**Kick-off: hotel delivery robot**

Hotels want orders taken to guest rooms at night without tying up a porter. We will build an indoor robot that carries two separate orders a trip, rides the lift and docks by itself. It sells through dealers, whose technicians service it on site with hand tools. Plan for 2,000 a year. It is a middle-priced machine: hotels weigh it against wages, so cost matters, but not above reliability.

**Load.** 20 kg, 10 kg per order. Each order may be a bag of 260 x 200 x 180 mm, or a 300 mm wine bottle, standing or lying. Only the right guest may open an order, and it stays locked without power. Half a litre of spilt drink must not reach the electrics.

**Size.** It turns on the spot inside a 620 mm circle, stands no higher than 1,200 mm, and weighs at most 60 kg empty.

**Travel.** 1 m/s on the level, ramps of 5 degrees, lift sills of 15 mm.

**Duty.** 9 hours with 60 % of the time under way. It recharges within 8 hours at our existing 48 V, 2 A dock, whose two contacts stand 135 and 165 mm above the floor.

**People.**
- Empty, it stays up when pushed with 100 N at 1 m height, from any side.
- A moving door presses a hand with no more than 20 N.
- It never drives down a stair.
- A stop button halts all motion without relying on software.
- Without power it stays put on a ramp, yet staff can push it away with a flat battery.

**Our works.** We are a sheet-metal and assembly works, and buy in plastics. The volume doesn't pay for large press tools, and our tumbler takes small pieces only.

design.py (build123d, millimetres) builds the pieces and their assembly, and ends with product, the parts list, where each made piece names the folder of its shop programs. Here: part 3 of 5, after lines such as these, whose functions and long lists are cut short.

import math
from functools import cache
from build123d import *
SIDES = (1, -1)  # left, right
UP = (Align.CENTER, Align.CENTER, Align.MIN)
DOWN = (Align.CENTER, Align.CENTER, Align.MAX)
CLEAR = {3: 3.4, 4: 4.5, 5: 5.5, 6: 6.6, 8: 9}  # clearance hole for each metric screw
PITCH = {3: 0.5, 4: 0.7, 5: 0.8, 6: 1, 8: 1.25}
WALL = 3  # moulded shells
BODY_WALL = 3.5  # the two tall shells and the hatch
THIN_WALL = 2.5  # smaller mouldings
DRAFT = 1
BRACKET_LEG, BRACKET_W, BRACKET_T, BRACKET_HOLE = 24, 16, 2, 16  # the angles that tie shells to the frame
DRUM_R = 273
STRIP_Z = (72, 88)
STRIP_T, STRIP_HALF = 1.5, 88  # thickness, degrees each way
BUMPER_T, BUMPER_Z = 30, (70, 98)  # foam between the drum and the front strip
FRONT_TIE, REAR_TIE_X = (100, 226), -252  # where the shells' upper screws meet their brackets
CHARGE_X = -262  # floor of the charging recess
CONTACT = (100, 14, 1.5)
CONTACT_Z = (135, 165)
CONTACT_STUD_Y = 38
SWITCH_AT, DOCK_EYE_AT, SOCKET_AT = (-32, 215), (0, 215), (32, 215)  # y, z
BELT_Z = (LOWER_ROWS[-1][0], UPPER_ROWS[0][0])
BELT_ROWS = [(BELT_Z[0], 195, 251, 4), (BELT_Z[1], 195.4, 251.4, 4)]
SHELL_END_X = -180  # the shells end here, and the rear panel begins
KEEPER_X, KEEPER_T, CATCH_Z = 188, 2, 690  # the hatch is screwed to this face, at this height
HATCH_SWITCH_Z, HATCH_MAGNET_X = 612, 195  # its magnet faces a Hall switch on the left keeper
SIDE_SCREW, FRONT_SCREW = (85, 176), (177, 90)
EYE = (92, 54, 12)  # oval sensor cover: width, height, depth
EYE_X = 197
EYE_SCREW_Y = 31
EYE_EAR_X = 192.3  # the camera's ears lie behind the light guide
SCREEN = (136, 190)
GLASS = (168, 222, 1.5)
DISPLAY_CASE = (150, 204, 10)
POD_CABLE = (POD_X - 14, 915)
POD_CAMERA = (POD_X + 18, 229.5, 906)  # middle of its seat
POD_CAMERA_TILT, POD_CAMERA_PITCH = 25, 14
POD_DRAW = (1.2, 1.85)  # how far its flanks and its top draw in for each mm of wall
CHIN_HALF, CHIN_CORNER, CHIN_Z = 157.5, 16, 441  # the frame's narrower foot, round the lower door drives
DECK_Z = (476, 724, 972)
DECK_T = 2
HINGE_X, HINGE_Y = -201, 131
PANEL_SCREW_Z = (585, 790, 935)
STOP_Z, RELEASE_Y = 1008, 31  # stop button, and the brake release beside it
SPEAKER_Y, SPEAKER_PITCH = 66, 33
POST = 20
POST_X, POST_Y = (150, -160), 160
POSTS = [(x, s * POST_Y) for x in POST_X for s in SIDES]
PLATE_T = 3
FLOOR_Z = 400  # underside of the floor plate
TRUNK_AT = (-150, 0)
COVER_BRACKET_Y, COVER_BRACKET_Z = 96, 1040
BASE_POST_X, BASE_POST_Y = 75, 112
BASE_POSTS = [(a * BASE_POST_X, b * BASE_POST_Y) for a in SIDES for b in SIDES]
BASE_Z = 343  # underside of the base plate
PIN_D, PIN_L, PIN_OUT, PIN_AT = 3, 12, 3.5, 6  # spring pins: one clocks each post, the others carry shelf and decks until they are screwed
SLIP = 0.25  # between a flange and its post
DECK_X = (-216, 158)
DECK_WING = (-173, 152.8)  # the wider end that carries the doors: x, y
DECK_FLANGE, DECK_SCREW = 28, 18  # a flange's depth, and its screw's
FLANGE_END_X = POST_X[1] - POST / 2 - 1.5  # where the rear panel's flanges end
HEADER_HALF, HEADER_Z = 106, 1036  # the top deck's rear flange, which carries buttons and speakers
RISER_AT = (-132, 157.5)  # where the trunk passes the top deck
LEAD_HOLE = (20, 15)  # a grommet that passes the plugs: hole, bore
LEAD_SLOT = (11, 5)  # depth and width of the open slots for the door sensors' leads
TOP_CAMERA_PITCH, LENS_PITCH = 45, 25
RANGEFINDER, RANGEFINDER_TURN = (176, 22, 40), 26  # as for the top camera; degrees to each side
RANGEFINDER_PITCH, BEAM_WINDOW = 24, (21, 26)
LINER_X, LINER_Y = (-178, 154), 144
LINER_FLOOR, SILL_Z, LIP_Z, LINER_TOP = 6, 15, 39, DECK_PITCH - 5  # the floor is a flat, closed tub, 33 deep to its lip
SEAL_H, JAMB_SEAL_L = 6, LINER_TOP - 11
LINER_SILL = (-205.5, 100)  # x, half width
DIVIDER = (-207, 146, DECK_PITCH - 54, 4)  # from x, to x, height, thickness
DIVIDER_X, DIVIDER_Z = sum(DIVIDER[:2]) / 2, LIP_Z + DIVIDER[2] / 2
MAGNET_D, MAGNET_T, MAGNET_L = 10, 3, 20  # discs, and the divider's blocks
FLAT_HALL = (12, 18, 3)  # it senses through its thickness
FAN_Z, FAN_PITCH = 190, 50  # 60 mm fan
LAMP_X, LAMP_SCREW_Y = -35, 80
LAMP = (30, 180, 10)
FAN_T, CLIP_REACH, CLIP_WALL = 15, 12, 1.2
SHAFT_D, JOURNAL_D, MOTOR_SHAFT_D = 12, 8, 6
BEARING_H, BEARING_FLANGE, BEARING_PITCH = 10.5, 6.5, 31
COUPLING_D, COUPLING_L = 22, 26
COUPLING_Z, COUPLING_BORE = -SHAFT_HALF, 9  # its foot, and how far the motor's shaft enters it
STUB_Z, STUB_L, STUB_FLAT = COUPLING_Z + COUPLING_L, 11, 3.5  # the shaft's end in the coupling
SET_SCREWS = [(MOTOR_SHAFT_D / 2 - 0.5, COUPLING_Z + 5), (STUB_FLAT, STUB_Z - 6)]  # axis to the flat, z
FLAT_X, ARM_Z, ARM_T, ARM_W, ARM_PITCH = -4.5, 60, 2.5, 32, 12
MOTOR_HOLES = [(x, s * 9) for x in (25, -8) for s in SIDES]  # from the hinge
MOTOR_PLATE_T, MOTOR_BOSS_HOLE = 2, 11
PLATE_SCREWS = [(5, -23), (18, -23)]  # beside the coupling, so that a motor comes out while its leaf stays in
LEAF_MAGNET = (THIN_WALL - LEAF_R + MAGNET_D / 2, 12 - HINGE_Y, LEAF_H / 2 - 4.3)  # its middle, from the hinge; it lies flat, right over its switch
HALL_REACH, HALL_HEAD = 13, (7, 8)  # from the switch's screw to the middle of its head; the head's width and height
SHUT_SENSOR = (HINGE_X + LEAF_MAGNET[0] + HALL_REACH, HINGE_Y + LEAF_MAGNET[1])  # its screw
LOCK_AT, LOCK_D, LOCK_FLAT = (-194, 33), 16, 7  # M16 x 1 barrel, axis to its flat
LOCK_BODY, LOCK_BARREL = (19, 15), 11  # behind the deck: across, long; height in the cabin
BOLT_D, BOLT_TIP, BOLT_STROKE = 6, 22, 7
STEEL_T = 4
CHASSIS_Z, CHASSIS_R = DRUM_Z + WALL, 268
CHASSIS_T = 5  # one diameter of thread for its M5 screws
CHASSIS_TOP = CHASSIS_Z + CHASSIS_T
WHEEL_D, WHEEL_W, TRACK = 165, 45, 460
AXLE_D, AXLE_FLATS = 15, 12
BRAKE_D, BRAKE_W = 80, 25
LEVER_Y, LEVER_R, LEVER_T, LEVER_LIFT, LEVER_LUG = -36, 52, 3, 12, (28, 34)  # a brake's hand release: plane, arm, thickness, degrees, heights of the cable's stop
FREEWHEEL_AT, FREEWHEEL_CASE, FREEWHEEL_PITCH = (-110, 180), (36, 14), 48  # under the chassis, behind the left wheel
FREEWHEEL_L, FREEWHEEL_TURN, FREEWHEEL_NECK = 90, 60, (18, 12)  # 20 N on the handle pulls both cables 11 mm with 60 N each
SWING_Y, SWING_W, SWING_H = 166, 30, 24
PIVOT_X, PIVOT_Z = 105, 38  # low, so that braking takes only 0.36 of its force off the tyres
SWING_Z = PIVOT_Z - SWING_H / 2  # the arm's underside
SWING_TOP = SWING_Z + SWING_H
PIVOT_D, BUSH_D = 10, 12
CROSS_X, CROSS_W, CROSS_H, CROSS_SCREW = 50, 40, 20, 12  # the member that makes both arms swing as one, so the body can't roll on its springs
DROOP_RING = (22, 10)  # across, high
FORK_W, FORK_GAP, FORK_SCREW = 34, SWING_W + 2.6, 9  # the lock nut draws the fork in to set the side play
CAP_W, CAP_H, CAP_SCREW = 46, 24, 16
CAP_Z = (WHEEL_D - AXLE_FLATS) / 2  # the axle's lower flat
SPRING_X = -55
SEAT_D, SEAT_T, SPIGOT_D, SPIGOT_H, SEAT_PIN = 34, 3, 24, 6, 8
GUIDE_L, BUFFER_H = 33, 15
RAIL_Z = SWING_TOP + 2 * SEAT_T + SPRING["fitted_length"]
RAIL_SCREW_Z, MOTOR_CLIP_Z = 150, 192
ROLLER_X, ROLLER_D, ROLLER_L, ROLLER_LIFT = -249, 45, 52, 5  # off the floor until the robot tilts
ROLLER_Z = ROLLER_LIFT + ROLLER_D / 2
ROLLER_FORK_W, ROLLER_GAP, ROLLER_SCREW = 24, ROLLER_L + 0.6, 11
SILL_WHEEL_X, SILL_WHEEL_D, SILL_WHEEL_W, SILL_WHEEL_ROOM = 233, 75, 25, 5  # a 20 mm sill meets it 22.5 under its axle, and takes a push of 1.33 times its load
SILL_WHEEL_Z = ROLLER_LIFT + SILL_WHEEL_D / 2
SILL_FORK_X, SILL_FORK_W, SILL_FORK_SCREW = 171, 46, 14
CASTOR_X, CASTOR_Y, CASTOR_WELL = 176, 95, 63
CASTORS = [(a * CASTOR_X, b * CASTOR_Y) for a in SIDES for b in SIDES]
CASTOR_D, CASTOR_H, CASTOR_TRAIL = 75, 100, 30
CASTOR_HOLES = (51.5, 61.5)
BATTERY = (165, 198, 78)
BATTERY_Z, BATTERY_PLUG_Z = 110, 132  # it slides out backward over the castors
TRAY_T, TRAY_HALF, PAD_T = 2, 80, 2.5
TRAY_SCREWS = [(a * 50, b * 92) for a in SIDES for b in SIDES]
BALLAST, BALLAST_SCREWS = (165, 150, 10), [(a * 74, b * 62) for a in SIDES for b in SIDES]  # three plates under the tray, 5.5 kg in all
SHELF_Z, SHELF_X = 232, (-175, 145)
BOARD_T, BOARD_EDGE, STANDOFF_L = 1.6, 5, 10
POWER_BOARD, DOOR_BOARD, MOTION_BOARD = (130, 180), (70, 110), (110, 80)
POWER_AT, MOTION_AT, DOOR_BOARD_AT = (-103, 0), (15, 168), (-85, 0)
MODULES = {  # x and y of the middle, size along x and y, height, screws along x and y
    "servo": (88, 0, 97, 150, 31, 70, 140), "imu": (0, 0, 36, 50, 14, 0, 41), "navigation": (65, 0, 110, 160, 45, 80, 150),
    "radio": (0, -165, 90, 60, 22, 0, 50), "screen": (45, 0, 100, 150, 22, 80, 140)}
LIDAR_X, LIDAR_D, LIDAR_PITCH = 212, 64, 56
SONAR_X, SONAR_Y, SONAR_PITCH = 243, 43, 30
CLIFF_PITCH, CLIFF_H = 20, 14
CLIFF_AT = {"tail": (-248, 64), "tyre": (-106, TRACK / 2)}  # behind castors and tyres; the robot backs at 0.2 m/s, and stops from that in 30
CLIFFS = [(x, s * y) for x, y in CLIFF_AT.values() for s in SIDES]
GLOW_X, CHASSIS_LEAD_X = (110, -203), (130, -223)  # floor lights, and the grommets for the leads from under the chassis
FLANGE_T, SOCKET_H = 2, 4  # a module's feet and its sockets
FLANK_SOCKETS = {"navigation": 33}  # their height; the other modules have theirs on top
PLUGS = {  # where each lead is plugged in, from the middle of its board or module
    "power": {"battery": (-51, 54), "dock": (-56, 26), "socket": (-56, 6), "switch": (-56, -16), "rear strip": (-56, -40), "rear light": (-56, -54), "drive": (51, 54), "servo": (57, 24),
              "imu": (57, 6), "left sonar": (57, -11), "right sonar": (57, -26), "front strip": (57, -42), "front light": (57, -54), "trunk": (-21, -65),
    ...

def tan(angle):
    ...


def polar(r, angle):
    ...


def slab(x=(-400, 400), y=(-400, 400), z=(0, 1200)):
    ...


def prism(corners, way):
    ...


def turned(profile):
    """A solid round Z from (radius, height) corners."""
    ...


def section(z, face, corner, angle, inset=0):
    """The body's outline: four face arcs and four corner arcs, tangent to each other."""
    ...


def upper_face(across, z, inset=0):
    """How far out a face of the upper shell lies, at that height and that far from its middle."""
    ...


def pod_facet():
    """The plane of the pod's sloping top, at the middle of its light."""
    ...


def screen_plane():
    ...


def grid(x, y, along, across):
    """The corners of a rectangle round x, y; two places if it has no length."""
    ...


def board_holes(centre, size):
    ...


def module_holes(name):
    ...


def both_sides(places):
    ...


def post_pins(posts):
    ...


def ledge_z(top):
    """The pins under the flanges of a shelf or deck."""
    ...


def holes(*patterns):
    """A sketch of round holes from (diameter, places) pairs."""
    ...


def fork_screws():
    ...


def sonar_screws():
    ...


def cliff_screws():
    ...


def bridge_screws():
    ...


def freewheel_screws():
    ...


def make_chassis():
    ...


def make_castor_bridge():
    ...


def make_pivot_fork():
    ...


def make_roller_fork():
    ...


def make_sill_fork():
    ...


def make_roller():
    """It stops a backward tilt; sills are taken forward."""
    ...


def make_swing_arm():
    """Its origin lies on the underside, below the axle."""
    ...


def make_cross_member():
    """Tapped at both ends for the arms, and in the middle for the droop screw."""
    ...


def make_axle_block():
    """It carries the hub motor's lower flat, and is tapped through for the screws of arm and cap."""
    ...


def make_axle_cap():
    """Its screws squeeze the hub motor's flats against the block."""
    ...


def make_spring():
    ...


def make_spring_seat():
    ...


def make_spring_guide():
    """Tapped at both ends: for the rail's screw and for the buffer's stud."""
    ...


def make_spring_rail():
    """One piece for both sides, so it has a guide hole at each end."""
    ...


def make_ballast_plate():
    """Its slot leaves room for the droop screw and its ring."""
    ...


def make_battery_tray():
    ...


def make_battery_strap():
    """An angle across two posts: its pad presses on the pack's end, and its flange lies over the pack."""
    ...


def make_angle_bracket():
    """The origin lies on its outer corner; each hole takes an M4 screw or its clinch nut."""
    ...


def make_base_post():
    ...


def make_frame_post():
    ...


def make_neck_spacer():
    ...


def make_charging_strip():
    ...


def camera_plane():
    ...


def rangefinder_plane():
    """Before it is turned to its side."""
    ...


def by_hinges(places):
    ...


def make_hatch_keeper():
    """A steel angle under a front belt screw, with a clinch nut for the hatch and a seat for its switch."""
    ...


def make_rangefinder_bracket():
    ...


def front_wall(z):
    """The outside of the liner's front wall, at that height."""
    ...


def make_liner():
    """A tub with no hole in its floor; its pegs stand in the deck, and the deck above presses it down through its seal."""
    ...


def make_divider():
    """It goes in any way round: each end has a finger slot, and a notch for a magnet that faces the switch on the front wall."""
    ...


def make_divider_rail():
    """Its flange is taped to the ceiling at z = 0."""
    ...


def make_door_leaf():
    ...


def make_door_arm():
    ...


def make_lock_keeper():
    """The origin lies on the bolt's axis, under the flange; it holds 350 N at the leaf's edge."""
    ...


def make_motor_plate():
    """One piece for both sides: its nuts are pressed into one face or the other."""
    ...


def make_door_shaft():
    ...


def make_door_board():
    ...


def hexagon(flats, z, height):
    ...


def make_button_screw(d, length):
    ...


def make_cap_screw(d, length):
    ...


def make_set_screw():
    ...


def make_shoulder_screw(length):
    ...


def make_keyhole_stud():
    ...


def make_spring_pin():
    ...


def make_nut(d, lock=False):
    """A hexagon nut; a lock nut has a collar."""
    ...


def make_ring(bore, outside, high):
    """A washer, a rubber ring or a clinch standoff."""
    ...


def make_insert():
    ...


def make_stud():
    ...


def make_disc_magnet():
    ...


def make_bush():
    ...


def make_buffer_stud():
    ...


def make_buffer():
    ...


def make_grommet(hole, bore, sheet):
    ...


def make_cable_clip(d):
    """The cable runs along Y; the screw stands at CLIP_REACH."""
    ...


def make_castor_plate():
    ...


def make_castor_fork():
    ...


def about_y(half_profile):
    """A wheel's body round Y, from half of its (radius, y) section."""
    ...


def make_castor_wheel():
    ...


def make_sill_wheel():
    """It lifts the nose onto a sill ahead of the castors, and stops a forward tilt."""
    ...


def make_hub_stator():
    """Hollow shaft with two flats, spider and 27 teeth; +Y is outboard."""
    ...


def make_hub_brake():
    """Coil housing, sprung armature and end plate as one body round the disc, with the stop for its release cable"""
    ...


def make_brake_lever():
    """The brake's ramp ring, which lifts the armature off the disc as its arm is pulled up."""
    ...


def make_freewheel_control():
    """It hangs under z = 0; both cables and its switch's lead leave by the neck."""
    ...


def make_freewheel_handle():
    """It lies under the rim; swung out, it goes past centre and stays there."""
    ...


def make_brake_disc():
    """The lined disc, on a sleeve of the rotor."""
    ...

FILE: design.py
def make_hub_winding():
    with BuildPart() as winding:
        with Locations((0, 13, 0), (0, -13, 0)):
            add(about_y([(40, 2), (51, 2)]))
    return winding.part


def make_hub_magnets():
    with BuildPart() as magnets:
        with BuildSketch(Plane.XZ):
            Circle(58)
            Circle(54.5, mode=Mode.SUBTRACT)
            with PolarLocations(54.5, 30):
                Rectangle(5, 1.5, mode=Mode.SUBTRACT)
        extrude(amount=11, both=True)
    return magnets.part


def make_hub_rotor():
    half = WHEEL_W / 2
    with BuildPart() as rotor:
        add(about_y([(0, half), (22, half), (30, half - 2), (56, half - 2), (58, half), (64, half)]))
        add(about_y([(0, half - 2.5), (16, half - 2.5), (16, 11), (20, 11), (20, 17), (58, 17)]), mode=Mode.SUBTRACT)
        add(Solid.make_cylinder(AXLE_D / 2 + 0.3, half, Plane.XZ), mode=Mode.SUBTRACT)
    return rotor.part


def make_hub_bearings():
    """Two sealed 6002, each as one ring that turns with the rotor"""
    with BuildPart() as bearings:
        with Locations((0, 15.5, 0), (0, -15.5, 0)):
            add(about_y([(AXLE_D / 2 + 0.02, 4.5), (10.2, 4.5), (10.2, 4), (13.5, 4), (13.5, 4.5), (16, 4.5)]))
    return bearings.part


def make_tyre():
    with BuildPart() as tyre:
        add(about_y([(64, WHEEL_W / 2), (WHEEL_D / 2, WHEEL_W / 2)]))
        fillet(tyre.edges().filter_by(GeomType.CIRCLE).group_by(SortBy.RADIUS)[-1], 8)
        with Locations((0, 7, 0), (0, -7, 0)):
            add(about_y([(WHEEL_D / 2 - 2, 1), (WHEEL_D, 1)]), mode=Mode.SUBTRACT)
    return tyre.part


def make_door_gearbox():
    """Its mounting face lies on z = 0, with the motor toward +X."""
    with BuildPart() as gearbox:
        with BuildSketch():
            with Locations((8.5, 0)):
                RectangleRounded(46, 32, 3)
        extrude(amount=-25)
        Cylinder(5, 0.8, align=UP)
        Hole(MOTOR_SHAFT_D / 2 + 0.05)
        with Locations(*MOTOR_HOLES):
            Hole(1.5, 5)
    return gearbox.part

def make_door_motor():
    """With the encoder's cap on its end."""
    with BuildPart() as motor:
        with Locations(Plane((31.5, 0, -12.5), z_dir=(1, 0, 0))):
            add(turned([(0, 0), (12.2, 0), (12.2, 30), (11.2, 31), (12, 31), (12, 41), (11, 42), (0, 42)]))
    return motor.part


def make_slip_coupling():
    """Both hubs and the friction pack between them as one body"""
    r, motor, stub = COUPLING_D / 2, MOTOR_SHAFT_D / 2 + 0.015, JOURNAL_D / 2
    with BuildPart() as coupling:
        add(turned([(0, COUPLING_Z + COUPLING_BORE), (motor, COUPLING_Z + COUPLING_BORE), (motor, COUPLING_Z + 0.5), (motor + 0.5, COUPLING_Z), (r, COUPLING_Z), (r, STUB_Z), (stub + 0.5, STUB_Z), (stub, STUB_Z - 0.5),
                    (stub, STUB_Z - STUB_L - 1), (0, STUB_Z - STUB_L - 1)]))
        add([Solid.make_cylinder(2, r, Plane((0, 0, z), z_dir=(-1, 0, 0))) for _, z in SET_SCREWS], mode=Mode.SUBTRACT)
    return coupling.part


def make_motor_shaft():
    r = MOTOR_SHAFT_D / 2
    with BuildPart() as shaft:
        add(turned([(0, -25), (r, -25), (r, 13.6), (r - 0.4, 14), (0, 14)]))
        add(slab(x=(-5, 0.5 - r), z=(3, 15)), mode=Mode.SUBTRACT)
    return shaft.part


def make_door_lock():
    """The deck's face in the cabin lies on z = 0."""
    r, bore, (across, length) = LOCK_D / 2, BOLT_D / 2 + 0.05, LOCK_BODY
    with BuildPart() as lock:
        add(turned([(bore, -DECK_T - length), (across / 2, -DECK_T - length), (across / 2, -DECK_T), (r, -DECK_T), (r, LOCK_BARREL - 0.5), (r - 0.5, LOCK_BARREL), (bore, LOCK_BARREL)]))
        add(slab(x=(LOCK_FLAT, r), z=(-DECK_T, LOCK_BARREL)), mode=Mode.SUBTRACT)
        Cylinder(bore + 2, 2 * BOLT_STROKE, align=DOWN, mode=Mode.SUBTRACT)
    return lock.part


def make_lock_bolt():
    """Its spring holds it out without power. A closing leaf rides over its bevel; the knob on its tail, behind the screwed covers, draws it by hand."""
    r, tail = BOLT_D / 2, -DECK_T - LOCK_BODY[1]
    with BuildPart() as bolt:
        add(turned([(0, tail - 4), (r + 2, tail - 4), (r + 2, tail - 2), (r, tail - 2), (r, -BOLT_STROKE), (r + 2, -BOLT_STROKE), (r + 2, 0), (r, 0), (r, BOLT_TIP), (0, BOLT_TIP)]))
        split(bisect_by=Plane((r - 0.5, 0, BOLT_TIP), z_dir=(tan(50), 0, -1)))
    return bolt.part


def make_door_bearing():
    with BuildPart() as bearing:
        with BuildSketch():
            SlotOverall(44, 13, 90)
            add(holes((4.3, grid(0, 0, 0, BEARING_PITCH))), mode=Mode.SUBTRACT)
        extrude(amount=BEARING_FLANGE)
        Cylinder(9, BEARING_H, align=UP)
        with Locations((0, 0, BEARING_H)):
            CounterSinkHole(JOURNAL_D / 2 + 0.01, JOURNAL_D / 2 + 0.5, None, 90)
    return bearing.part


def make_fan_frame():
    """Its inlet lies on z = 0."""
    with BuildPart() as frame:
        with BuildSketch():
            RectangleRounded(60, 60, 4)
            add(holes((57, [(0, 0)]), (4.3, grid(0, 0, FAN_PITCH, FAN_PITCH))), mode=Mode.SUBTRACT)
        extrude(amount=FAN_T)
        with BuildSketch(Plane.XY.offset(FAN_T)):
            Circle(14.5)
            with PolarLocations(21, 3, -90):
                Rectangle(16, 3.8)
        extrude(amount=-2.4)
        with Locations((0, 0, FAN_T)):
            Cylinder(1.5, 11, align=DOWN)
    return frame.part


def make_fan_rotor():
    with BuildPart() as rotor:
        add(turned([(0, 1), (14.5, 1), (14.5, 12.4), (1.55, 12.4), (1.55, 3.8), (0, 3.8)]))
        with PolarLocations(20, 7):
            with Locations((0, 0, 6.7)):
                Box(13.5, 13, 0.8, rotation=(42, 0, 0))
    return rotor.part


# ---------------------------------------------------------------- Bought electrics


def make_battery():
    with BuildPart() as battery:
        Box(*BATTERY, align=UP)
        fillet(battery.edges().filter_by(Axis.Z), 5)
        with Locations((-BATTERY[0] / 2, PLUGS["power"]["battery"][1], BATTERY_PLUG_Z - BATTERY_Z)):
            Box(16, 16, 9)
    return battery.part


def make_pad(length, width, thickness):
    """A cut length of foam tape, a light bar, a block magnet, or a stick-on antenna or switch."""
    with BuildPart() as pad:
        Box(length, width, thickness, align=UP)
    return pad.part


def make_module(name):
    """A cased unit on two feet, with its sockets."""
    _, _, length, width, height, along, across = MODULES[name]
    with BuildPart() as case:
        with BuildSketch():
            RectangleRounded(length, width, 3)
            add(holes((CLEAR[4], grid(0, 0, along, across))), mode=Mode.SUBTRACT)
        extrude(amount=FLANGE_T)
        Box(length, across - 12, height, align=UP)
        if along:  # cooling ribs
            with Locations((length / 2 - 22, 0, height)):
                with GridLocations(0, 6, 1, 9):
                    Box(36, 2, SOCKET_H, align=UP)
        mouths = [Plane((x, y, FLANK_SOCKETS[name]), (0, 0, 1), (0, y, 0)) if name in FLANK_SOCKETS else Plane((x, y, height + SOCKET_H)) for x, y in PLUGS[name].values()]
        with Locations(*mouths):
            Box(9, 13, SOCKET_H, align=DOWN)
    return case.part


def make_lidar():
    """Its body hangs under z = 0, and its window stands in the slot."""
    with BuildPart() as lidar:
        with BuildSketch():
            RectangleRounded(70, 70, 6)
        extrude(amount=-30)
        add(turned([(0, 0), (LIDAR_D / 2, 0), (LIDAR_D / 2, 12), (LIDAR_D / 2 - 2, 33), (LIDAR_D / 2 - 4, 35), (0, 35)]))
        with GridLocations(LIDAR_PITCH, LIDAR_PITCH, 2, 2):
            Hole(1.5, 8)
    return lidar.part


def make_sonar():
    with BuildPart() as sonar:
        with BuildSketch():
            SlotOverall(SONAR_PITCH + 8, 9)
            add(holes((CLEAR[3], grid(0, 0, SONAR_PITCH, 0))), mode=Mode.SUBTRACT)
        extrude(amount=-FLANGE_T)
        Box(18, 20, 14, align=DOWN)
        add(Solid.make_cylinder(5, 11, Plane((0, 0, -8.5), z_dir=(1, 0, 0))))
    return sonar.part


def make_cliff_sensor():
    """It stands on the chassis and looks down through it."""
    with BuildPart() as sensor:
        with BuildSketch():
            SlotOverall(CLIFF_PITCH + 8, 8, 90)
            add(holes((CLEAR[3], grid(0, 0, 0, CLIFF_PITCH))), mode=Mode.SUBTRACT)
        extrude(amount=FLANGE_T)
        Box(12, 12, CLIFF_H, align=UP)
        Cylinder(3, CHASSIS_T - 1, align=DOWN)
    return sensor.part


def make_rangefinder():
    """It looks along Z."""
    with BuildPart() as sensor:
        with BuildSketch():
            RectangleRounded(35, 18, 3)
        extrude(amount=10)
        extrude(holes((9, grid(0, 0, 11, 0))), 13)
        extrude(holes((3, grid(0, 0, RANGEFINDER_PITCH, 0))), 6, mode=Mode.SUBTRACT)
    return sensor.part


def make_dock_eye():
    """The panel's back lies on its collar at z = 0."""
    return turned([(0, -18), (9.5, -18), (9.5, 0), (8, 0), (8, 7), (6.5, 7), (5, 8.5), (0, 9)])


def make_liner_seal():
    """It is stuck to the ceiling at z = 0, over the liner's rim."""
    with BuildPart() as seal:
        with BuildSketch():
            for inset, mode in ((-WALL / 2, Mode.ADD), (1.5 * WALL, Mode.SUBTRACT)):
                with Locations((LINER_X[1] - inset, 0)):
                    RectangleRounded(450, 2 * (LINER_Y - inset), 22 - inset, align=(Align.MAX, Align.CENTER), mode=mode)
            split(bisect_by=Plane.YZ.offset(DECK_WING[0] + 0.5))
        extrude(amount=-4)
    return seal.part


def make_curved_strip(radii, heights, half_angle):
    """A collision strip, as it lies round the drum."""
    with BuildPart() as strip:
        with BuildSketch(Plane.XZ.rotated((0, 0, -half_angle))):
            Polygon((radii[0], heights[0]), (radii[1], heights[0]), (radii[1], heights[1]), (radii[0], heights[1]), align=None)
        revolve(axis=Axis.Z, revolution_arc=2 * half_angle)
    return strip.part


def make_bumper():
    """Foam behind the front strip, whose plug passes through it."""
    with BuildPart() as bumper:
        add(make_curved_strip((DRUM_R, DRUM_R + BUMPER_T), BUMPER_Z, STRIP_HALF))
        with Locations(Plane.YZ * Location((0, sum(STRIP_Z) / 2))):
            Hole(6)
    return bumper.part


def make_waist_light():
    """The left strip, as it stands in the light guide; z = 0 is its middle."""
    with BuildPart() as strip:
        extrude(Face(section(0, *BELT_ROWS[0][1:], 4), [section(0, *BELT_ROWS[0][1:], 7)]), 5, both=True)
        add(slab((SHELL_END_X + 8, 400), (EYE[0] / 2, 400), (-5, 5)), mode=Mode.INTERSECT)
    return strip.part


def make_lamp():
    with BuildPart() as lamp:
        Box(*LAMP, align=DOWN)
        chamfer(lamp.edges().filter_by(Axis.Y).group_by(Axis.Z)[0], 3)
        with GridLocations(0, 2 * LAMP_SCREW_Y, 1, 2):
            Hole(CLEAR[4] / 2)
    return lamp.part


def make_hall_switch():
    """Its screw stands at the origin, and its round head senses along Z."""
    across, high = HALL_HEAD
    with BuildPart() as switch:
        with BuildSketch():
            with Locations((-HALL_REACH / 2, 0)):
                SlotCenterToCenter(HALL_REACH, across)
        extrude(amount=FLANGE_T)
        with Locations((-HALL_REACH, 0)):
            Cylinder(across / 2, high, align=UP)
        Hole(1.6)
    return switch.part


def make_top_camera():
    """It looks along Z."""
    with BuildPart() as camera:
        with BuildSketch():
            SlotOverall(80, 15)
        extrude(amount=10)
        with Locations((0, 0, 10)):
            with GridLocations(LENS_PITCH, 0, 3, 1):
                Cylinder(4, 11, align=UP)
        with GridLocations(TOP_CAMERA_PITCH, 0, 2, 1):
            Cylinder(1.5, 6, align=UP, mode=Mode.SUBTRACT)
    return camera.part


def make_waist_camera():
    """It looks along Z from the face of its ears."""
    reach = EYE_X + EYE[2] - EYE_EAR_X - 1.5
    with BuildPart() as camera:
        add(slab((-20, 20), (-10, 10), (-12, 5)))
        with BuildSketch():
            SlotOverall(2 * EYE_SCREW_Y + 10, 10)
            add(holes((CLEAR[3], grid(0, 0, 2 * EYE_SCREW_Y, 0))), mode=Mode.SUBTRACT)
        extrude(amount=-FLANGE_T)
        extrude(holes((17, [(0, 0)]), (5.4, grid(0, 0, 30, 0))), reach)
    return camera.part


def make_pod_camera():
    """It hangs under z = 0 and looks along X."""
    with BuildPart() as camera:
        Box(22, 22, 14, align=DOWN)
        add(Solid.make_cylinder(6, 28, Plane((0, 0, -8), z_dir=(1, 0, 0))))
        with GridLocations(0, POD_CAMERA_PITCH, 1, 2):
            Hole(1.6)
    return camera.part


def make_display():
    """Glass bezel and case, with room round the panel; z = 0 is the face."""
    with BuildPart() as display:
        with BuildSketch():
            RectangleRounded(*GLASS[:2], 8)
        extrude(amount=-GLASS[2])
        with BuildSketch(Plane.XY.offset(-GLASS[2])):
            RectangleRounded(*DISPLAY_CASE[:2], 3)
        extrude(amount=-DISPLAY_CASE[2])
        Box(SCREEN[0] + 2.4, SCREEN[1] + 2.4, 3, align=DOWN, mode=Mode.SUBTRACT)
    return display.part


def make_display_panel():
    with BuildPart() as panel:
        Box(*SCREEN, 3, align=DOWN)
    return panel.part


def make_speaker():
    """Its flange's face lies on z = 0, and it sounds toward +Z."""
    with BuildPart() as speaker:
        with BuildSketch():
            RectangleRounded(40, 40, 3.5)
            add(holes((34, [(0, 0)]), (3.2, grid(0, 0, SPEAKER_PITCH, SPEAKER_PITCH))), mode=Mode.SUBTRACT)
        extrude(amount=-0.8)
        add(turned([(0, -3), (5, -4.5), (14, -0.5), (15.5, 0.6), (17, 0), (18, 0), (16.5, -8.8), (14, -8.8), (14, -10.8), (15, -10.8), (15, -16.8), (14, -16.8), (14, -18.8), (0, -18.8)]))
    return speaker.part


def make_stop_body():
    """Its collar seats on the panel's front at z = 0."""
    return turned([(0, -13), (11, -13), (11, 0), (14.75, 0), (14.75, 10), (13.75, 11), (9.15, 11), (9.15, 5), (0, 5)])


def make_stop_head():
    with BuildPart() as head:
        add(turned([(0, 10), (9, 10), (9, 20), (15, 20), (15, 39), (0, 39)]))
        fillet(head.edges().group_by(Axis.Z)[-1], 9)
    return head.part


def make_stop_contacts():
    with BuildPart() as contacts:
        add(slab((-14.75, 14.75), (-14.75, 14.75), (-19, -13)))
        with Locations((0, 0, -19)):
            with GridLocations(0, 10, 1, 2):
                Box(38, 9.7, 28, align=DOWN)
    return contacts.part


def make_release_body():
    """Its head seats on the panel's front at z = 0."""
    with BuildPart() as body:
        add(turned([(0, -26), (7, -26), (7, -15), (8, -15), (8, 0), (9, 0), (9, 1.2), (8.2, 2), (6.1, 2), (6.1, -3.1), (0, -3.1)]))
        with Locations((0, 0, -26)):
            with GridLocations(4, 0, 3, 1):
                Box(0.5, 2.8, 7, align=DOWN)
    return body.part


def make_release_button():
    return turned([(0, -3.1), (2, -3.1), (2, -0.5), (6, -0.5), (6, 4.75), (5.75, 5), (0, 5)])


def make_rocker_body():
    """Its bezel seats on the panel's front at z = 0."""
    with BuildPart() as body:
        add(turned([(0, -14), (9.85, -14), (9.85, 0), (11.5, 0), (11.5, 1.2), (10.7, 2), (8.5, 2), (8.5, -4), (0, -4)]))
        for s in SIDES:  # sprung wings
            add(prism([(s * x, -2.5, z) for x, z in [(9, -2), (10.5, -2), (9.7, -13), (9, -13)]], (0, 5, 0)))
        with Locations((0, 3.5, -14), (0, -3.5, -14)):
            Box(4.8, 0.8, 8, align=DOWN)
    return body.part


def make_rocker():
    with BuildPart() as rocker:
        add(turned([(0, -4), (8.3, -4), (8.3, 5), (0, 5)]))
        split(bisect_by=Plane((0, 0, 3), z_dir=(0, -tan(10), 1)), keep=Keep.BOTTOM)
    return rocker.part


def make_socket():
    """The panel's back lies on its flange at z = 0."""
    with BuildPart() as socket:
        add(turned([(0, -7.5), (8, -7.5), (8, -2.5), (9.5, -2.5), (9.5, 0), (8, 0), (8, 11.5), (6.6, 11.5), (6.6, 1), (0, 1)]))
        with Locations((3.8, 0, -12), (-3.8, 0, -12)):
            Cylinder(1, 21.5, align=UP)
    return socket.part


@cache
def make_panel_nut(high):
    """M16 x 1."""
    with BuildPart() as nut:
        add(hexagon(18, 0, high))
        Hole(8)
    return nut.part


# ---------------------------------------------------------------- Placing, naming and wiring

X, Y, Z = Vector(1, 0, 0), Vector(0, 1, 0), Vector(0, 0, 1)
SIDE_NAMES = {1: "left", -1: "right"}
CEILING_Z = [z - DECK_T for z in DECK_Z[1:]]
DRIVE_FACES = [(DECK_Z[0], 1), (CEILING_Z[1], -1)]  # each tier's motor deck: its face in the cabin, and the way into the cabin
DOORS = [(tier, s) for tier in (0, 1) for s in SIDES]
BOARDS = {"power": (*POWER_AT, SHELF_Z - DECK_T), "motion": (*MOTION_AT, FLOOR_Z), "lower": (*DOOR_BOARD_AT, FLOOR_Z), "upper": (*DOOR_BOARD_AT, CEILING_Z[1])}  # over the far face of their sheet
MODULE_Z = {"servo": SHELF_Z, "imu": SHELF_Z, "navigation": FLOOR_Z + PLATE_T, "radio": FLOOR_Z + PLATE_T, "screen": DECK_Z[2]}
ANTENNAS, ANTENNA_Z = {"left": (-95, 1), "middle": (-50, 1), "right": (-95, -1)}, 1014  # x, side


def stand(x, y, z, way=1, turn=0):
    """A place, upright or upside down, and turned about Z."""
    return Pos(x, y, z) * Rot(0, 0, turn) * Rot(0 if way > 0 else 180, 0, 0)


def aim(at, way, x_dir=None):
    """A place whose Z points that way."""
    return Plane(origin=at, x_dir=x_dir, z_dir=way).location


def half_turn(s):
    return Rot(0, 0, 0 if s > 0 else 180)


def hinge_place(tier, s):
    return Pos(HINGE_X, s * HINGE_Y, (DECK_Z[tier] + CEILING_Z[tier]) / 2)


def antenna_plane(x, s):
    """The inside of the upper shell, across an antenna's length."""
    rear, front, high = [Vector(u, s * upper_face(abs(u), z, BODY_WALL), z) for u, z in ((x - 20, ANTENNA_Z), (x + 20, ANTENNA_Z), (x + 20, ANTENNA_Z + 10))]
    return Plane((rear + front) / 2, front - rear, (front - rear).cross(high - front) * s)


def pod_lamp_plane(s):
    """The back of a pod's light."""
    facet = pod_facet()
    back = facet.offset(-(THIN_WALL + 1) * POD_DRAW[1] * facet.z_dir.Z)
    mirror = lambda v: Vector(v.X, s * v.Y, v.Z)
    return Plane(mirror(back.origin), mirror(back.x_dir), -mirror(back.z_dir))


def pod_camera_place(s):
    look = polar(1, -POD_CAMERA_TILT)
    return aim((POD_CAMERA[0], s * POD_CAMERA[1], POD_CAMERA[2]), Y * s, (look.X, 0, look.Y))


def copies(name, count=1, batch=0):
    """The names of one batch of a piece's copies."""
    return [f"{name}-{batch * count + k + 1}" for k in range(count)]


def each(names, count=1, batch=0):
    return [copy for name in names.split(", ") for copy in copies(name, count, batch)]


def pairs(first, second, how):
    """Joins copy to copy, or many copies to one."""
    return [[a, second[k * len(second) // len(first)], how] for k, a in enumerate(first)]


def put(names, way=None, travel=40):
    return {"put": names} | ({"from": list(way), "travel": travel} if way else {})


def along(names, *moves):
    return {"put": names, "path": [list(move) for move in moves]}


def fit(group, steps, way, travel):
    """A group that is built aside and then put in."""
    return [{"group": group, "steps": steps}, put([f"@{group}"], way, travel)]


def made(folder, material, finish):
    return {"folder": folder, "material": material, "finish": finish}


def unit(name, material, finish, grams, **more):
    return {"bought": name, "material": material, "finish": finish, "grams": grams, **more}


def thread(male, d, start, end, places=((0, 0),), pitch=None):
    return [{"male": male, "d": d, "pitch": pitch or PITCH[d], "from": [x, y, start], "to": [x, y, end]} for x, y in places]


def plug(name, socket):
    """The point where a lead enters a board or module."""
    if name in BOARDS:
        x, y, z = BOARDS[name]
        return Vector(PLUGS.get(name, PLUGS["door"])[socket]) + Vector(x, y, z + STANDOFF_L + BOARD_T)
    x, y, _, _, height, *_ = MODULES[name]
    return Vector(PLUGS[name][socket]) + Vector(x, y, MODULE_Z[name] + FLANK_SOCKETS.get(name, height + SOCKET_H))


def rise(point, z):
    """Two corners: from a plug straight up."""
    return [point, (point.X, point.Y, z)]


def drop(point, z):
    return rise(point, z)[::-1]


def to_navigation(socket, reach):
    """Two corners: level into a socket on the navigation computer's flank."""
    point = plug("navigation", socket)
    return [point + Y * math.copysign(reach, point.Y), point]


def lead(d, *corners, start=(), end=(), bend=3.3):
    """A cable in straight runs with bends of so many diameters; a free loop may lead on to a moving end."""
    points = [Vector(corner) for corner in corners]
    ways = [(b - a).normalized() for a, b in zip(points, points[1:])]
    through = [(points[0], ways[0])]
    for corner, a, b in zip(points[1:], ways, ways[1:]):
        reach = bend * d * tan(a.get_angle(b) / 2)
        through += [(corner - a * reach, a), (corner + b * reach, b)]
    through.append((points[-1], ways[-1]))
    return {"d": d, "finish": "black rubber", "through": [*start, *[["frame", list(at), list(way)] for at, way in through], *end]}


def link(d, first, second, z):
    return lead(d, *rise(plug(*first), z), *drop(plug(*second), z))


def release_cables():
    """From the freewheel control, clear of the battery's way out, in a loop down to each brake's lever."""
    (x, y), lane, axle, neck = FREEWHEEL_AT, TRACK / 2 + LEVER_Y, WHEEL_D / 2, CHASSIS_Z + FREEWHEEL_NECK[1]
    runs = {1: [(x, y + 4, 150)], -1: [(x, y - 4, 197), (125, y - 4, 197), (125, -lane, 197), (90, -lane, 197)]}
    loops = {1: [["frame", [(x - LEVER_R) / 2, lane - 5, 185], [1, 0.15, 0]]], -1: []}
    return [lead(5, (x, y + 4 * s, neck), *runs[s], bend=6, start=[["freewheel", [x, y + 4 * s, CHASSIS_Z], [0, 0, 1]]],
                 end=[*loops[s], *[[body, [-s * LEVER_R, s * lane, axle + z], [0, 0, -1]] for body, z in (("swing frame", LEVER_LUG[1]), (f"{side} brake lever", 4))]]) for s, side in SIDE_NAMES.items()]


def base_leads():
    battery, (trunk_x, _), strip_z, stud_x = plug("power", "battery"), TRUNK_AT, sum(STRIP_Z) / 2, CHARGE_X - CONTACT[2] + 10
    to_power = lambda socket, z: drop(plug("power", socket), z)

    def from_recess(d, start, y, end, z):
        """With a loop of 200 mm to the side, so that it is plugged in while the drum stands off."""
        return lead(d, start, (-222, *start[1:]), (-195, y, start[2]), (-195, y, z), *drop(end, z))

    leads = [
        lead(6, (-BATTERY[0] / 2 - 8, battery.Y, BATTERY_PLUG_Z), (-195, battery.Y, BATTERY_PLUG_Z), (-195, battery.Y, 285), *to_power("battery", 285)),
        *[from_recess(3, (stud_x, CONTACT_STUD_Y, z), 148 - 2 * y, plug("power", "dock") + Y * y, 272) for z, y in zip(CONTACT_Z, (-2, 2))],
        from_recess(4, (CHARGE_X + WALL + 12, *SOCKET_AT), 132, plug("power", "socket"), 266), from_recess(3, (CHARGE_X + 22, *SWITCH_AT), -134, plug("power", "switch"), 268),
        from_recess(3, (CHARGE_X + WALL + 18, *DOCK_EYE_AT), -126, plug("power", "dock eye"), 276),
        link(6, ("power", "drive"), ("servo", "supply"), 290), link(3, ("power", "servo"), ("servo", "bus"), 282), link(3, ("power", "imu"), ("imu", "bus"), 266),
        lead(10, *rise(plug("power", "trunk"), 288), (trunk_x, 5, 288), (trunk_x, 5, 457), *drop(plug("motion", "trunk"), 457)),
        lead(4, (LIDAR_X - 35, 0, BASE_Z - 15), (trunk_x, -8, BASE_Z - 15), (trunk_x, -8, 468), *to_navigation("lidar", 25)),
        lead(2.5, *rise(Vector(FREEWHEEL_AT[0] - 5, FREEWHEEL_AT[1], CHASSIS_Z + FREEWHEEL_NECK[1]), 280), *to_power("freewheel", 280))]
    for a, end, glow, grommet, z in zip(SIDES, ("front", "rear"), GLOW_X, CHASSIS_LEAD_X, (303, 258)):
        up = grommet - 3 * a
        leads += [lead(2.5, (a * DRUM_R + max(a, 0) * BUMPER_T, 0, strip_z), (a * 260, 0, strip_z), (a * 238, -20, 122), (a * 195, -150, 122), (a * 195, -150, z), *to_power(f"{end} strip", z)),
                  lead(2.5, (glow, 0, CHASSIS_Z - 3), (glow, 0, 50), (up, 0, 50), (up, 0, 125), (a * 205, -54, 160), (a * 205, -54, z + 4), *to_power(f"{end} light", z + 4))]
    for s, side in SIDE_NAMES.items():
        axle_end = ["swing frame", [0, s * (SWING_Y - SWING_W / 2 - 2), WHEEL_D / 2], [0, s, 0]]
        brake = ["swing frame", [31, s * ((TRACK - WHEEL_W) / 2 - 0.5 - BRAKE_W), 100], [0, s, 0]]
        clip_y, clip_z, sonar_z, up = s * (BASE_POST_Y + POST / 2 + 3 + CLIP_WALL), MOTOR_CLIP_Z - CLIP_REACH, CHASSIS_Z - 9, CHASSIS_LEAD_X[0] + 1
        slack = [["frame", [-24, s * 111, 160], [0.5, 0, -1]], ["frame", [-12, s * 110, 112], [0.1, 0, -1]]]
        by_fork = [(x, s * y, sonar_z) for x, y in ((SONAR_X - 9, SONAR_Y), (SONAR_X - 17, SONAR_Y), (206, 22.5), (146, 22.5), (up, 3))]
        leads += [lead(3, *by_fork, (up, s * 3, 112), (170, s * 3, 150), (170, s * 3, 292), *to_power(f"{side} sonar", 292)),
                  lead(6, *rise(plug("servo", f"{side} motor"), 290), (-110, s * 88, 290), (-110, clip_y, 252), (-110, clip_y, clip_z), (-60, clip_y, clip_z), end=[*slack, axle_end]),
                  lead(3, *rise(plug("power", f"{side} brake"), 278), (28, s * 110, 278), (28, s * 110, 170), end=[["frame", [42, s * 110, 120], [0, 0, -1]], brake]),
                  *[lead(2, (x, s * y, CHASSIS_TOP + CLIFF_H), (x, s * y, 298 + 2 * s), *to_power(f"{side} {name} cliff", 298 + 2 * s)) for name, (x, y) in CLIFF_AT.items()]]
    return leads


def frame_leads():
    clip_x, clip_y, (hole_x, hole_y) = POST_X[1] + POST / 2 + 4 + CLIP_WALL, POST_Y + CLIP_REACH, RISER_AT
    riser = lambda s, low, high: [(clip_x, s * clip_y, low), (clip_x, s * clip_y, 860), (hole_x - 2.5, s * hole_y, 925), (hole_x - 2.5, s * hole_y, high)]
    rangefinder = lambda s: [rangefinder_plane().from_local_coords((0, y, z)).rotate(Axis.Z, s * RANGEFINDER_TURN) for y, z in ((9, 5), (20, 5), (20, -18))]
    switch = Vector(KEEPER_X + FLAT_HALL[2] / 2, FRONT_SCREW[1], HATCH_SWITCH_Z - FLAT_HALL[1] / 2)
    return [
        link(6, ("motion", "lower doors"), ("lower", "supply"), 434), link(4, ("upper", "screen"), ("screen", "standby"), 1016),
        lead(5, *rise(plug("motion", "navigation"), 436), *to_navigation("motion", 30)), lead(3, *rise(plug("radio", "bus"), 441), *to_navigation("radio", 30)),
        lead(8, *rise(plug("motion", "upper doors"), 445), *riser(1, 445, 1014), *drop(plug("upper", "supply"), 1014)),
        lead(8, *to_navigation("riser", 30)[::-1], *riser(-1, 436, 1028), *drop(plug("screen", "riser"), 1028)),
        *[lead(2.5, *rangefinder(s), (130, 115, 444 - s), *drop(plug("motion", f"{side} rangefinder"), 443 - 1.5 * s)) for s, side in SIDE_NAMES.items()],
        lead(2, *rise(switch, 470), (125, 125, 430), *drop(plug("motion", "hatch"), 430)),
        lead(2.5, (DECK_X[0] + 33, RELEASE_Y, STOP_Z), (-160, RELEASE_Y, STOP_Z), (hole_x + 4, hole_y + 3, 1022), (hole_x + 4, hole_y + 3, 424), (TRUNK_AT[0] - 11, -2, 424), (TRUNK_AT[0] - 11, -2, 306),
             *drop(plug("power", "release"), 306))]


def cabin_leads():
    low, middle = DECK_Z[:2]
    fan_foot, switch_foot = front_wall(FAN_Z).from_local_coords((0, -30, 2)), front_wall(DIVIDER_Z).from_local_coords((0, -FLAT_HALL[1] / 2, FLAT_HALL[2] / 2))
    lamp = lambda ceiling, y: [(LAMP_X, LAMP[1] / 2, ceiling - 5), (LAMP_X, y, ceiling - 5)]
    grommet = (RISER_AT[0] + 4.5, RISER_AT[1] - 2.5)
    leads = [
        lead(2, *lamp(CEILING_Z[0], LINER_Y + 1.8), (LAMP_X, LINER_Y + 1.8, 695), (LAMP_X, 156, 660), (LAMP_X, 156, 441), *drop(plug("lower", "lamp"), 441)),
        lead(2, *lamp(CEILING_Z[1], grommet[1]), (*grommet, 957), (*grommet, 1003), *drop(plug("upper", "lamp"), 1003)),
        lead(2, fan_foot + Z * low, (166, 0, low + 140), (166, 0, 462), *drop(plug("lower", "fan"), 462)),
        lead(2, fan_foot + Z * middle, (166, 0, middle + 140), (172, 70, middle + 150), (172, 70, 985), (-22, 70, 985), (-40, 20, 995), *drop(plug("upper", "fan"), 995)),
        lead(2, switch_foot + Z * low, (166, -12, low + 80), (166, -12, 466), *drop(plug("lower", "divider"), 466)),
        lead(2, switch_foot + Z * middle, (160, 0, middle + 95), (172, -70, middle + 105), (172, -70, 985), (-22, -70, 985), (-70, -12, 1001), *drop(plug("upper", "divider"), 1001))]
    for (z, way), board, far in zip(DRIVE_FACES, ("lower", "upper"), (442, 1003)):
        for s, side in SIDE_NAMES.items():
            axis, level, slot_x, slot_y = z - way * (DECK_T + MOTOR_PLATE_T + 12.5), z + way * 4, DECK_X[0] + 8, s * (HEADER_HALF + LEAD_SLOT[1] / 2)
            lock = Vector(LOCK_AT[0] + LOCK_BODY[0] / 2, s * LOCK_AT[1], z - way * 12)
            leads += [lead(3.5, (HINGE_X + 73.5, s * HINGE_Y, axis), (-108, s * HINGE_Y, axis), (-108, s * 70, far), *drop(plug(board, f"{side} motor"), far)),
                      lead(2, (SHUT_SENSOR[0] - HALL_REACH, s * (SHUT_SENSOR[1] + HALL_HEAD[0] / 2), level), (slot_x, slot_y, level), (slot_x, slot_y, far), (-170, s * 100, far), *drop(plug(board, f"{side} shut"), far)),
                      lead(2, lock, lock + X * 10, (-135, s * 42, far + 6), *drop(plug(board, f"{side} lock"), far + 6))]
    return leads


def shell_leads():
    (pod_x, pod_z), belt = POD_CABLE, sum(BELT_Z) / 2
    camera, display = camera_plane(), plug("screen", "display")
    leads = [
        lead(4, (DECK_X[0] + 47, -5, STOP_Z), *drop(plug("upper", "stop"), STOP_Z + 6)),
        lead(3, camera.from_local_coords((35, 0, 0)), camera.from_local_coords((35, 0, -12)), (105, 38, 1011), *drop(plug("screen", "top camera"), 1011)),
        lead(3, (EYE_EAR_X - 7, -20, belt), (178, -54, belt), (178, -54, 984), (110, -54, 1011), *drop(plug("screen", "waist camera"), 1011)),
        lead(4, screen_plane().from_local_coords((-DISPLAY_CASE[0] / 2, 20, -8)), (-160, 20, 1040), (-160, -20, 1036), *drop(display, 1020)),  # a loop of 350 mm, for plugging in with the cover raised
        *[lead(1.2, antenna_plane(x, s).from_local_coords((0, 0, 1)), (x, s * 170, ANTENNA_Z), (x + 20, s * 100, 1024), *drop(plug("screen", f"{name} antenna"), 1024)) for name, (x, s) in ANTENNAS.items()]]
    for s, side in SIDE_NAMES.items():
        leads += [lead(2, (-122, s * 184.5, BELT_Z[0] + 7), (-122, s * 168, BELT_Z[0] + 7), (-122, s * 168, 428), *drop(plug("lower", f"{side} light"), 428)),
                  lead(2, pod_lamp_plane(s).from_local_coords((-14, 0, 2)), (pod_x, s * 208, 970), (pod_x, s * 208, pod_z + 2), (pod_x, s * 176, pod_z + 2), (pod_x, s * 176, 1005), *drop(plug("upper", f"{side} light"), 1005)),
                  lead(3, (pod_camera_place(s) * Pos(-11, 0, -8)).position, (pod_x, s * 221, pod_z - 2), (pod_x, s * 171, pod_z - 2), (pod_x + 12, s * 171, 1012), *drop(plug("screen", f"{side} pod"), 1012)),
                  lead(3, (DECK_X[0] + DECK_T + 18.8, s * SPEAKER_Y, STOP_Z), (-130, s * SPEAKER_Y, 1022), *drop(plug("screen", f"{side} speaker"), 1022))]
    return leads


if __name__ == "__main__":
    bridge, pivot_fork, roller_fork, roller, swing_arm = make_castor_bridge(), make_pivot_fork(), make_roller_fork(), make_roller(), make_swing_arm()
    axle_block, axle_cap, spring, seat, guide, rail = make_axle_block(), make_axle_cap(), make_spring(), make_spring_seat(), make_spring_guide(), make_spring_rail()
    base_post, frame_post, spacer, contact, liner, divider, divider_rail = make_base_post(), make_frame_post(), make_neck_spacer(), make_charging_strip(), make_liner(), make_divider(), make_divider_rail()
    leaf, door_arm, door_shaft, door_board, keeper, strap, bracket = make_door_leaf(), make_door_arm(), make_door_shaft(), make_door_board(), make_hatch_keeper(), make_battery_strap(), make_angle_bracket()
    castor_plate, castor_fork, castor_wheel, brake, brake_disc = make_castor_plate(), make_castor_fork(), make_castor_wheel(), make_hub_brake(), make_brake_disc()
    stator, winding, rotor, magnets, hub_bearings, tyre = make_hub_stator(), make_hub_winding(), make_hub_rotor(), make_hub_magnets(), make_hub_bearings(), make_tyre()
    gearbox, motor, motor_shaft, coupling, door_bearing = make_door_gearbox(), make_door_motor(), make_motor_shaft(), make_slip_coupling(), make_door_bearing()
    bush, pin, buffer, buffer_stud, set_screw, stud, insert, clip = make_bush(), make_spring_pin(), make_buffer(), make_buffer_stud(), make_set_screw(), make_stud(), make_insert(), make_cable_clip(8)
    sonar, cliff, lamp, hall, pod_camera, speaker, waist_light = make_sonar(), make_cliff_sensor(), make_lamp(), make_hall_switch(), make_pod_camera(), make_speaker(), make_waist_light()

    fan_frame, fan_rotor, disc_magnet, keyhole_stud, ballast = make_fan_frame(), make_fan_rotor(), make_disc_magnet(), make_keyhole_stud(), make_ballast_plate()
    door_seal, jamb_seal, panel_seal, liner_seal = make_pad(SEAL_H, 2 * LINER_SILL[1], 6), make_pad(JAMB_SEAL_L, 8, 15), make_pad(9, 2 * (CHIN_HALF - CHIN_CORNER), 3), make_liner_seal()
    floor_light, pod_lamp, antenna, battery_pad = make_pad(7, 60, 3), make_pad(70, 10, 2), make_pad(40, 15, 1), make_pad(100, 25, 3.5)
    brake_lever, motor_plate, lock, bolt, lock_keeper = make_brake_lever(), make_motor_plate(), make_door_lock(), make_lock_bolt(), make_lock_keeper()
    rangefinder, rangefinder_bracket, flat_hall, block_magnet = make_rangefinder(), make_rangefinder_bracket(), make_pad(*FLAT_HALL), make_pad(MAGNET_L, DIVIDER[3], MAGNET_T)

    hubs = [half_turn(s) * Pos(0, TRACK / 2, WHEEL_D / 2) for s in SIDES]
    buffers = [stand(SPRING_X, s * SWING_Y, RAIL_Z - GUIDE_L) for s in SIDES]
    pivots = [(aim((PIVOT_X, s * SWING_Y, PIVOT_Z), Y * s), FORK_GAP / 2 + STEEL_T) for s in SIDES]
    rollers = [(aim((SILL_WHEEL_X, 0, SILL_WHEEL_Z), Y), FORK_GAP / 2 + STEEL_T), (aim((ROLLER_X, 0, ROLLER_Z), -Y), ROLLER_GAP / 2 + STEEL_T)]
    droop = Pos(CROSS_X, 0, PIVOT_Z + CROSS_H / 2)
    castor_bolts = [hole for castor in CASTORS for hole in grid(*castor, *CASTOR_HOLES)]
    post_in, post_out = POST_Y - POST / 2 - SLIP - DECK_T, POST_Y + POST / 2
    post_feet = [(*place, z + PIN_L - 2) for posts, z in ((BASE_POSTS, CHASSIS_TOP), (POSTS, FLOOR_Z + PLATE_T)) for place in post_pins(posts)]
    ledges = [(x, y, math.copysign(1, y), ledge_z(z)) for posts, tops in ((BASE_POSTS, [SHELF_Z]), (POSTS, DECK_Z[:2])) for x, y in posts for z in tops]
    shelf_bolts = [(a * BASE_POST_X, s, SHELF_Z - DECK_SCREW) for s in SIDES for a in SIDES]
    deck_bolts = [(x, s, z - DECK_SCREW) for z in DECK_Z[:2] for s in SIDES for x in POST_X]
    board_bolts = [(x, y, z) for (*centre, z), size in zip(BOARDS.values(), (POWER_BOARD, MOTION_BOARD, DOOR_BOARD, DOOR_BOARD)) for x, y in board_holes(centre, size)] + [BOARDS["power"]]
    module_bolts = [(x, y, z, PLATE_T if z == FLOOR_Z + PLATE_T else DECK_T) for name, z in MODULE_Z.items() for x, y in module_holes(name)]
    lamp_bolts = [(LAMP_X, s * LAMP_SCREW_Y, z) for z in CEILING_Z for s in SIDES]
    fans = [Pos(0, 0, z) * front_wall(FAN_Z).location for z in DECK_Z[:2]]
    fan_bolts = [fan * Pos(x, y) for fan in fans for x, y in grid(0, 0, FAN_PITCH, FAN_PITCH)]
    jamb_seals = [aim((FLANGE_END_X - 3, s * (LINER_Y - JAMB_SEAL_L / 2 * tan(DRAFT)), z + LINER_TOP - JAMB_SEAL_L / 2), (0, s, -tan(DRAFT)), (0, s * tan(DRAFT), 1)) for z in DECK_Z[:2] for s in SIDES]
    drives = [stand(HINGE_X, s * HINGE_Y, z - way * (DECK_T + MOTOR_PLATE_T), way) for z, way in DRIVE_FACES for s in SIDES]
    plate_bolts = [stand(x, y, z, way) for z, way in DRIVE_FACES for x, y in by_hinges(PLATE_SCREWS)]
    locks = [stand(x, y, z, way) for z, way in DRIVE_FACES for x, y in both_sides([LOCK_AT])]
    rangefinders = [Rot(0, 0, s * RANGEFINDER_TURN) * rangefinder_plane().location for s in SIDES]
    shafts = [hinge_place(tier, s) * stand(0, 0, 0, DRIVE_FACES[tier][1]) for tier, s in DOORS]
    door_arms = [hinge_place(tier, s) * aim((FLAT_X, 0, a * ARM_Z), -X, Y * -s) for tier, s in DOORS for a in SIDES]
    leaf_magnets = [Pos(LEAF_MAGNET[0], s * LEAF_MAGNET[1]) * shaft * Pos(0, 0, -LEAF_MAGNET[2] - MAGNET_T / 2) for shaft, (_, s) in zip(shafts, DOORS)]
    halls = [stand(x, y, z, way) for z, way in DRIVE_FACES for x, y in both_sides([SHUT_SENSOR])]
    bearing_bolts = both_sides(grid(HINGE_X, HINGE_Y, 0, BEARING_PITCH))
    clips = [aim((POST_X[1] + POST / 2, s * (POST_Y + CLIP_REACH), z), X, Y * -s) for s in SIDES for z in PANEL_SCREW_Z[:2]]
    motor_clips = [aim((-BASE_POST_X, s * (BASE_POST_Y + POST / 2), MOTOR_CLIP_Z - CLIP_REACH), Y * s, Z) for s in SIDES]
    ties = [stand(FRONT_TIE[0], s * FRONT_TIE[1], BASE_Z, 1, 180) for s in SIDES] + [Pos(REAR_TIE_X, 0, BASE_Z)]
    cover_brackets = [Pos(DECK_X[0] + DECK_T, s * COVER_BRACKET_Y, COVER_BRACKET_Z) for s in SIDES]
    under_leg, inside_leg = stand(BRACKET_HOLE, 0, -BRACKET_T, -1), aim((BRACKET_T, 0, -BRACKET_HOLE), X)
    studs = [(s * CONTACT_STUD_Y, z) for z in CONTACT_Z for s in SIDES]
    eye, stop_button, release = aim((EYE_EAR_X, 0, sum(BELT_Z) / 2), X, Y), aim((DECK_X[0], 0, STOP_Z), -X, Z), aim((DECK_X[0], RELEASE_Y, STOP_Z), -X, Z)
    rocker, socket, dock_eye = aim((CHARGE_X, *SWITCH_AT), -X, Y), aim((CHARGE_X + WALL, *SOCKET_AT), -X, Z), aim((CHARGE_X + WALL, *DOCK_EYE_AT), -X, Z)

    assembly = Compound(children=[
        Location() * make_chassis(),  # Chassis-1
        *[half_turn(s) * Pos(CASTOR_X, 0) * bridge for s in SIDES],  # Castor bridge
        *[Pos(x, y, CHASSIS_TOP + STEEL_T) * make_cap_screw(5, 10) for x, y in bridge_screws()],  # Bridge screw
        *[Pos(x, y, CASTOR_H) * castor_plate for x, y in CASTORS],  # Castor plate
        *[Pos(x, y, CASTOR_H) * castor_fork for x, y in CASTORS],  # Castor fork
        *[Pos(x - CASTOR_TRAIL, y, CASTOR_D / 2) * castor_wheel for x, y in CASTORS],  # Castor wheel
        *[Pos(x, y, CASTOR_H + STEEL_T) * make_button_screw(8, 16) for x, y in castor_bolts],  # Castor screw
        *[stand(x, y, CASTOR_H - 2.5, -1) * make_nut(8, True) for x, y in castor_bolts],  # Castor nut
        *[stand(PIVOT_X, s * SWING_Y, CHASSIS_Z, -1) * pivot_fork for s in SIDES],  # Pivot fork
        stand(SILL_FORK_X, 0, CHASSIS_Z, -1) * make_sill_fork(),  # Sill fork-1
        stand(ROLLER_X, 0, CHASSIS_Z, -1) * roller_fork,  # Roller fork-1
        *[stand(x, y, CHASSIS_Z - STEEL_T, -1) * make_cap_screw(5, 10) for x, y in fork_screws()],  # Fork screw
        Pos(SILL_WHEEL_X, 0, SILL_WHEEL_Z) * make_sill_wheel(),  # Sill wheel-1
        rollers[0][0] * Pos(0, 0, rollers[0][1] - 40) * make_shoulder_screw(40),  # Sill wheel screw-1
        rollers[1][0] * roller,  # Roller-1
        rollers[1][0] * Pos(0, 0, rollers[1][1] - 60) * make_shoulder_screw(60),  # Roller screw-1
        *[Pos(0, s * SWING_Y, SWING_Z) * swing_arm for s in SIDES],  # Swing arm
        Pos(CROSS_X, 0, PIVOT_Z) * make_cross_member(),  # Cross member-1
        *[aim((CROSS_X + a * CROSS_SCREW, s * (SWING_Y + SWING_W / 2), PIVOT_Z), Y * s) * make_cap_screw(6, 45) for s in SIDES for a in SIDES],  # Cross screw
        droop * make_shoulder_screw(40),  # Droop screw-1
        droop * Pos(0, 0, 40 - DROOP_RING[1]) * make_ring(PIVOT_D - 0.5, *DROOP_RING),  # Droop ring-1
        *[aim((PIVOT_X, s * SWING_Y + a * SWING_W / 2, PIVOT_Z), Y * a) * bush for s in SIDES for a in SIDES],  # Pivot bush
        *[place * Pos(0, 0, half - 40) * make_shoulder_screw(40) for place, half in pivots],  # Pivot screw
        *[place * stand(0, 0, -half, -1) * make_ring(8.4, 16, 1.6) for place, half in pivots + rollers],  # Pivot washer
        *[place * stand(0, 0, -half - 1.6, -1) * make_nut(8, True) for place, half in pivots + rollers],  # Pivot nut
        *[Pos(0, s * SWING_Y, SWING_TOP) * axle_block for s in SIDES],  # Axle block
        *[stand(0, s * SWING_Y, CAP_Z, -1) * axle_cap for s in SIDES],  # Axle cap
        *[Pos(a * CAP_SCREW, s * SWING_Y, CAP_Z + 0.5 + CAP_H) * make_cap_screw(6, 35) for s in SIDES for a in SIDES],  # Axle screw
        *[stand(a * CAP_SCREW, s * SWING_Y, SWING_Z, -1) * make_button_screw(6, 35) for s in SIDES for a in SIDES],  # Block screw
        *[place * stator for place in hubs],  # Hub stator
        *[place * winding for place in hubs],  # Hub winding
        *[place * brake for place in hubs],  # Hub brake
        *[place * brake_lever for place in hubs],  # Brake lever
        *[place * brake_disc for place in hubs],  # Brake disc
        *[place * rotor for place in hubs],  # Hub rotor
        *[place * magnets for place in hubs],  # Hub magnets
        *[place * hub_bearings for place in hubs],  # Hub bearings
        *[place * tyre for place in hubs],  # Tyre
        *[Pos(SPRING_X, s * SWING_Y, SWING_TOP) * seat for s in SIDES],  # Spring seat
        *[Pos(SPRING_X, s * SWING_Y, SWING_TOP + SEAT_T) * spring for s in SIDES],  # Spring
        *[stand(SPRING_X, s * SWING_Y, RAIL_Z, -1) * guide for s in SIDES],  # Spring guide
        *[Pos(SPRING_X, s * SWING_Y, RAIL_Z + STEEL_T) * make_cap_screw(6, 16) for s in SIDES],  # Guide screw
        *[half_turn(s) * rail for s in SIDES],  # Spring rail
        *[place * buffer for place in buffers],  # Buffer
        *[place * buffer_stud for place in buffers],  # Buffer stud
        *[Pos(SONAR_X, s * SONAR_Y, CHASSIS_Z) * sonar for s in SIDES],  # Ultrasonic sensor
        *[stand(x, y, CHASSIS_Z - FLANGE_T, -1) * make_button_screw(3, 6) for x, y in sonar_screws()],  # Sonar screw
        *[Pos(x, y, CHASSIS_TOP) * cliff for x, y in CLIFFS],  # Cliff sensor
        *[Pos(x, y, CHASSIS_TOP + FLANGE_T) * make_button_screw(3, 6) for x, y in cliff_screws()],  # Cliff screw
        *[Pos(x, 0, CHASSIS_TOP) * make_grommet(*LEAD_HOLE, CHASSIS_T) for x in CHASSIS_LEAD_X],  # Lead grommet
        *[stand(x, 0, CHASSIS_Z, -1) * floor_light for x in GLOW_X],  # Floor light
        Pos(*FREEWHEEL_AT, CHASSIS_Z) * make_freewheel_control(),  # Freewheel control-1
        Pos(*FREEWHEEL_AT, CHASSIS_Z) * make_freewheel_handle(),  # Freewheel handle-1
        *[stand(x, y, CHASSIS_Z - FLANGE_T, -1) * make_button_screw(4, 8) for x, y in freewheel_screws()],  # Freewheel screw
        *[Pos(0, 0, CHASSIS_TOP + k * BALLAST[2]) * ballast for k in range(3)],  # Ballast plate
        *[Pos(x, y, CHASSIS_TOP + 3 * BALLAST[2]) * make_cap_screw(5, 40) for x, y in BALLAST_SCREWS],  # Ballast screw
        Location() * make_battery_tray(),  # Battery tray-1
        *[Pos(x, y, CHASSIS_TOP + TRAY_T) * make_cap_screw(5, 8) for x, y in TRAY_SCREWS],  # Tray screw
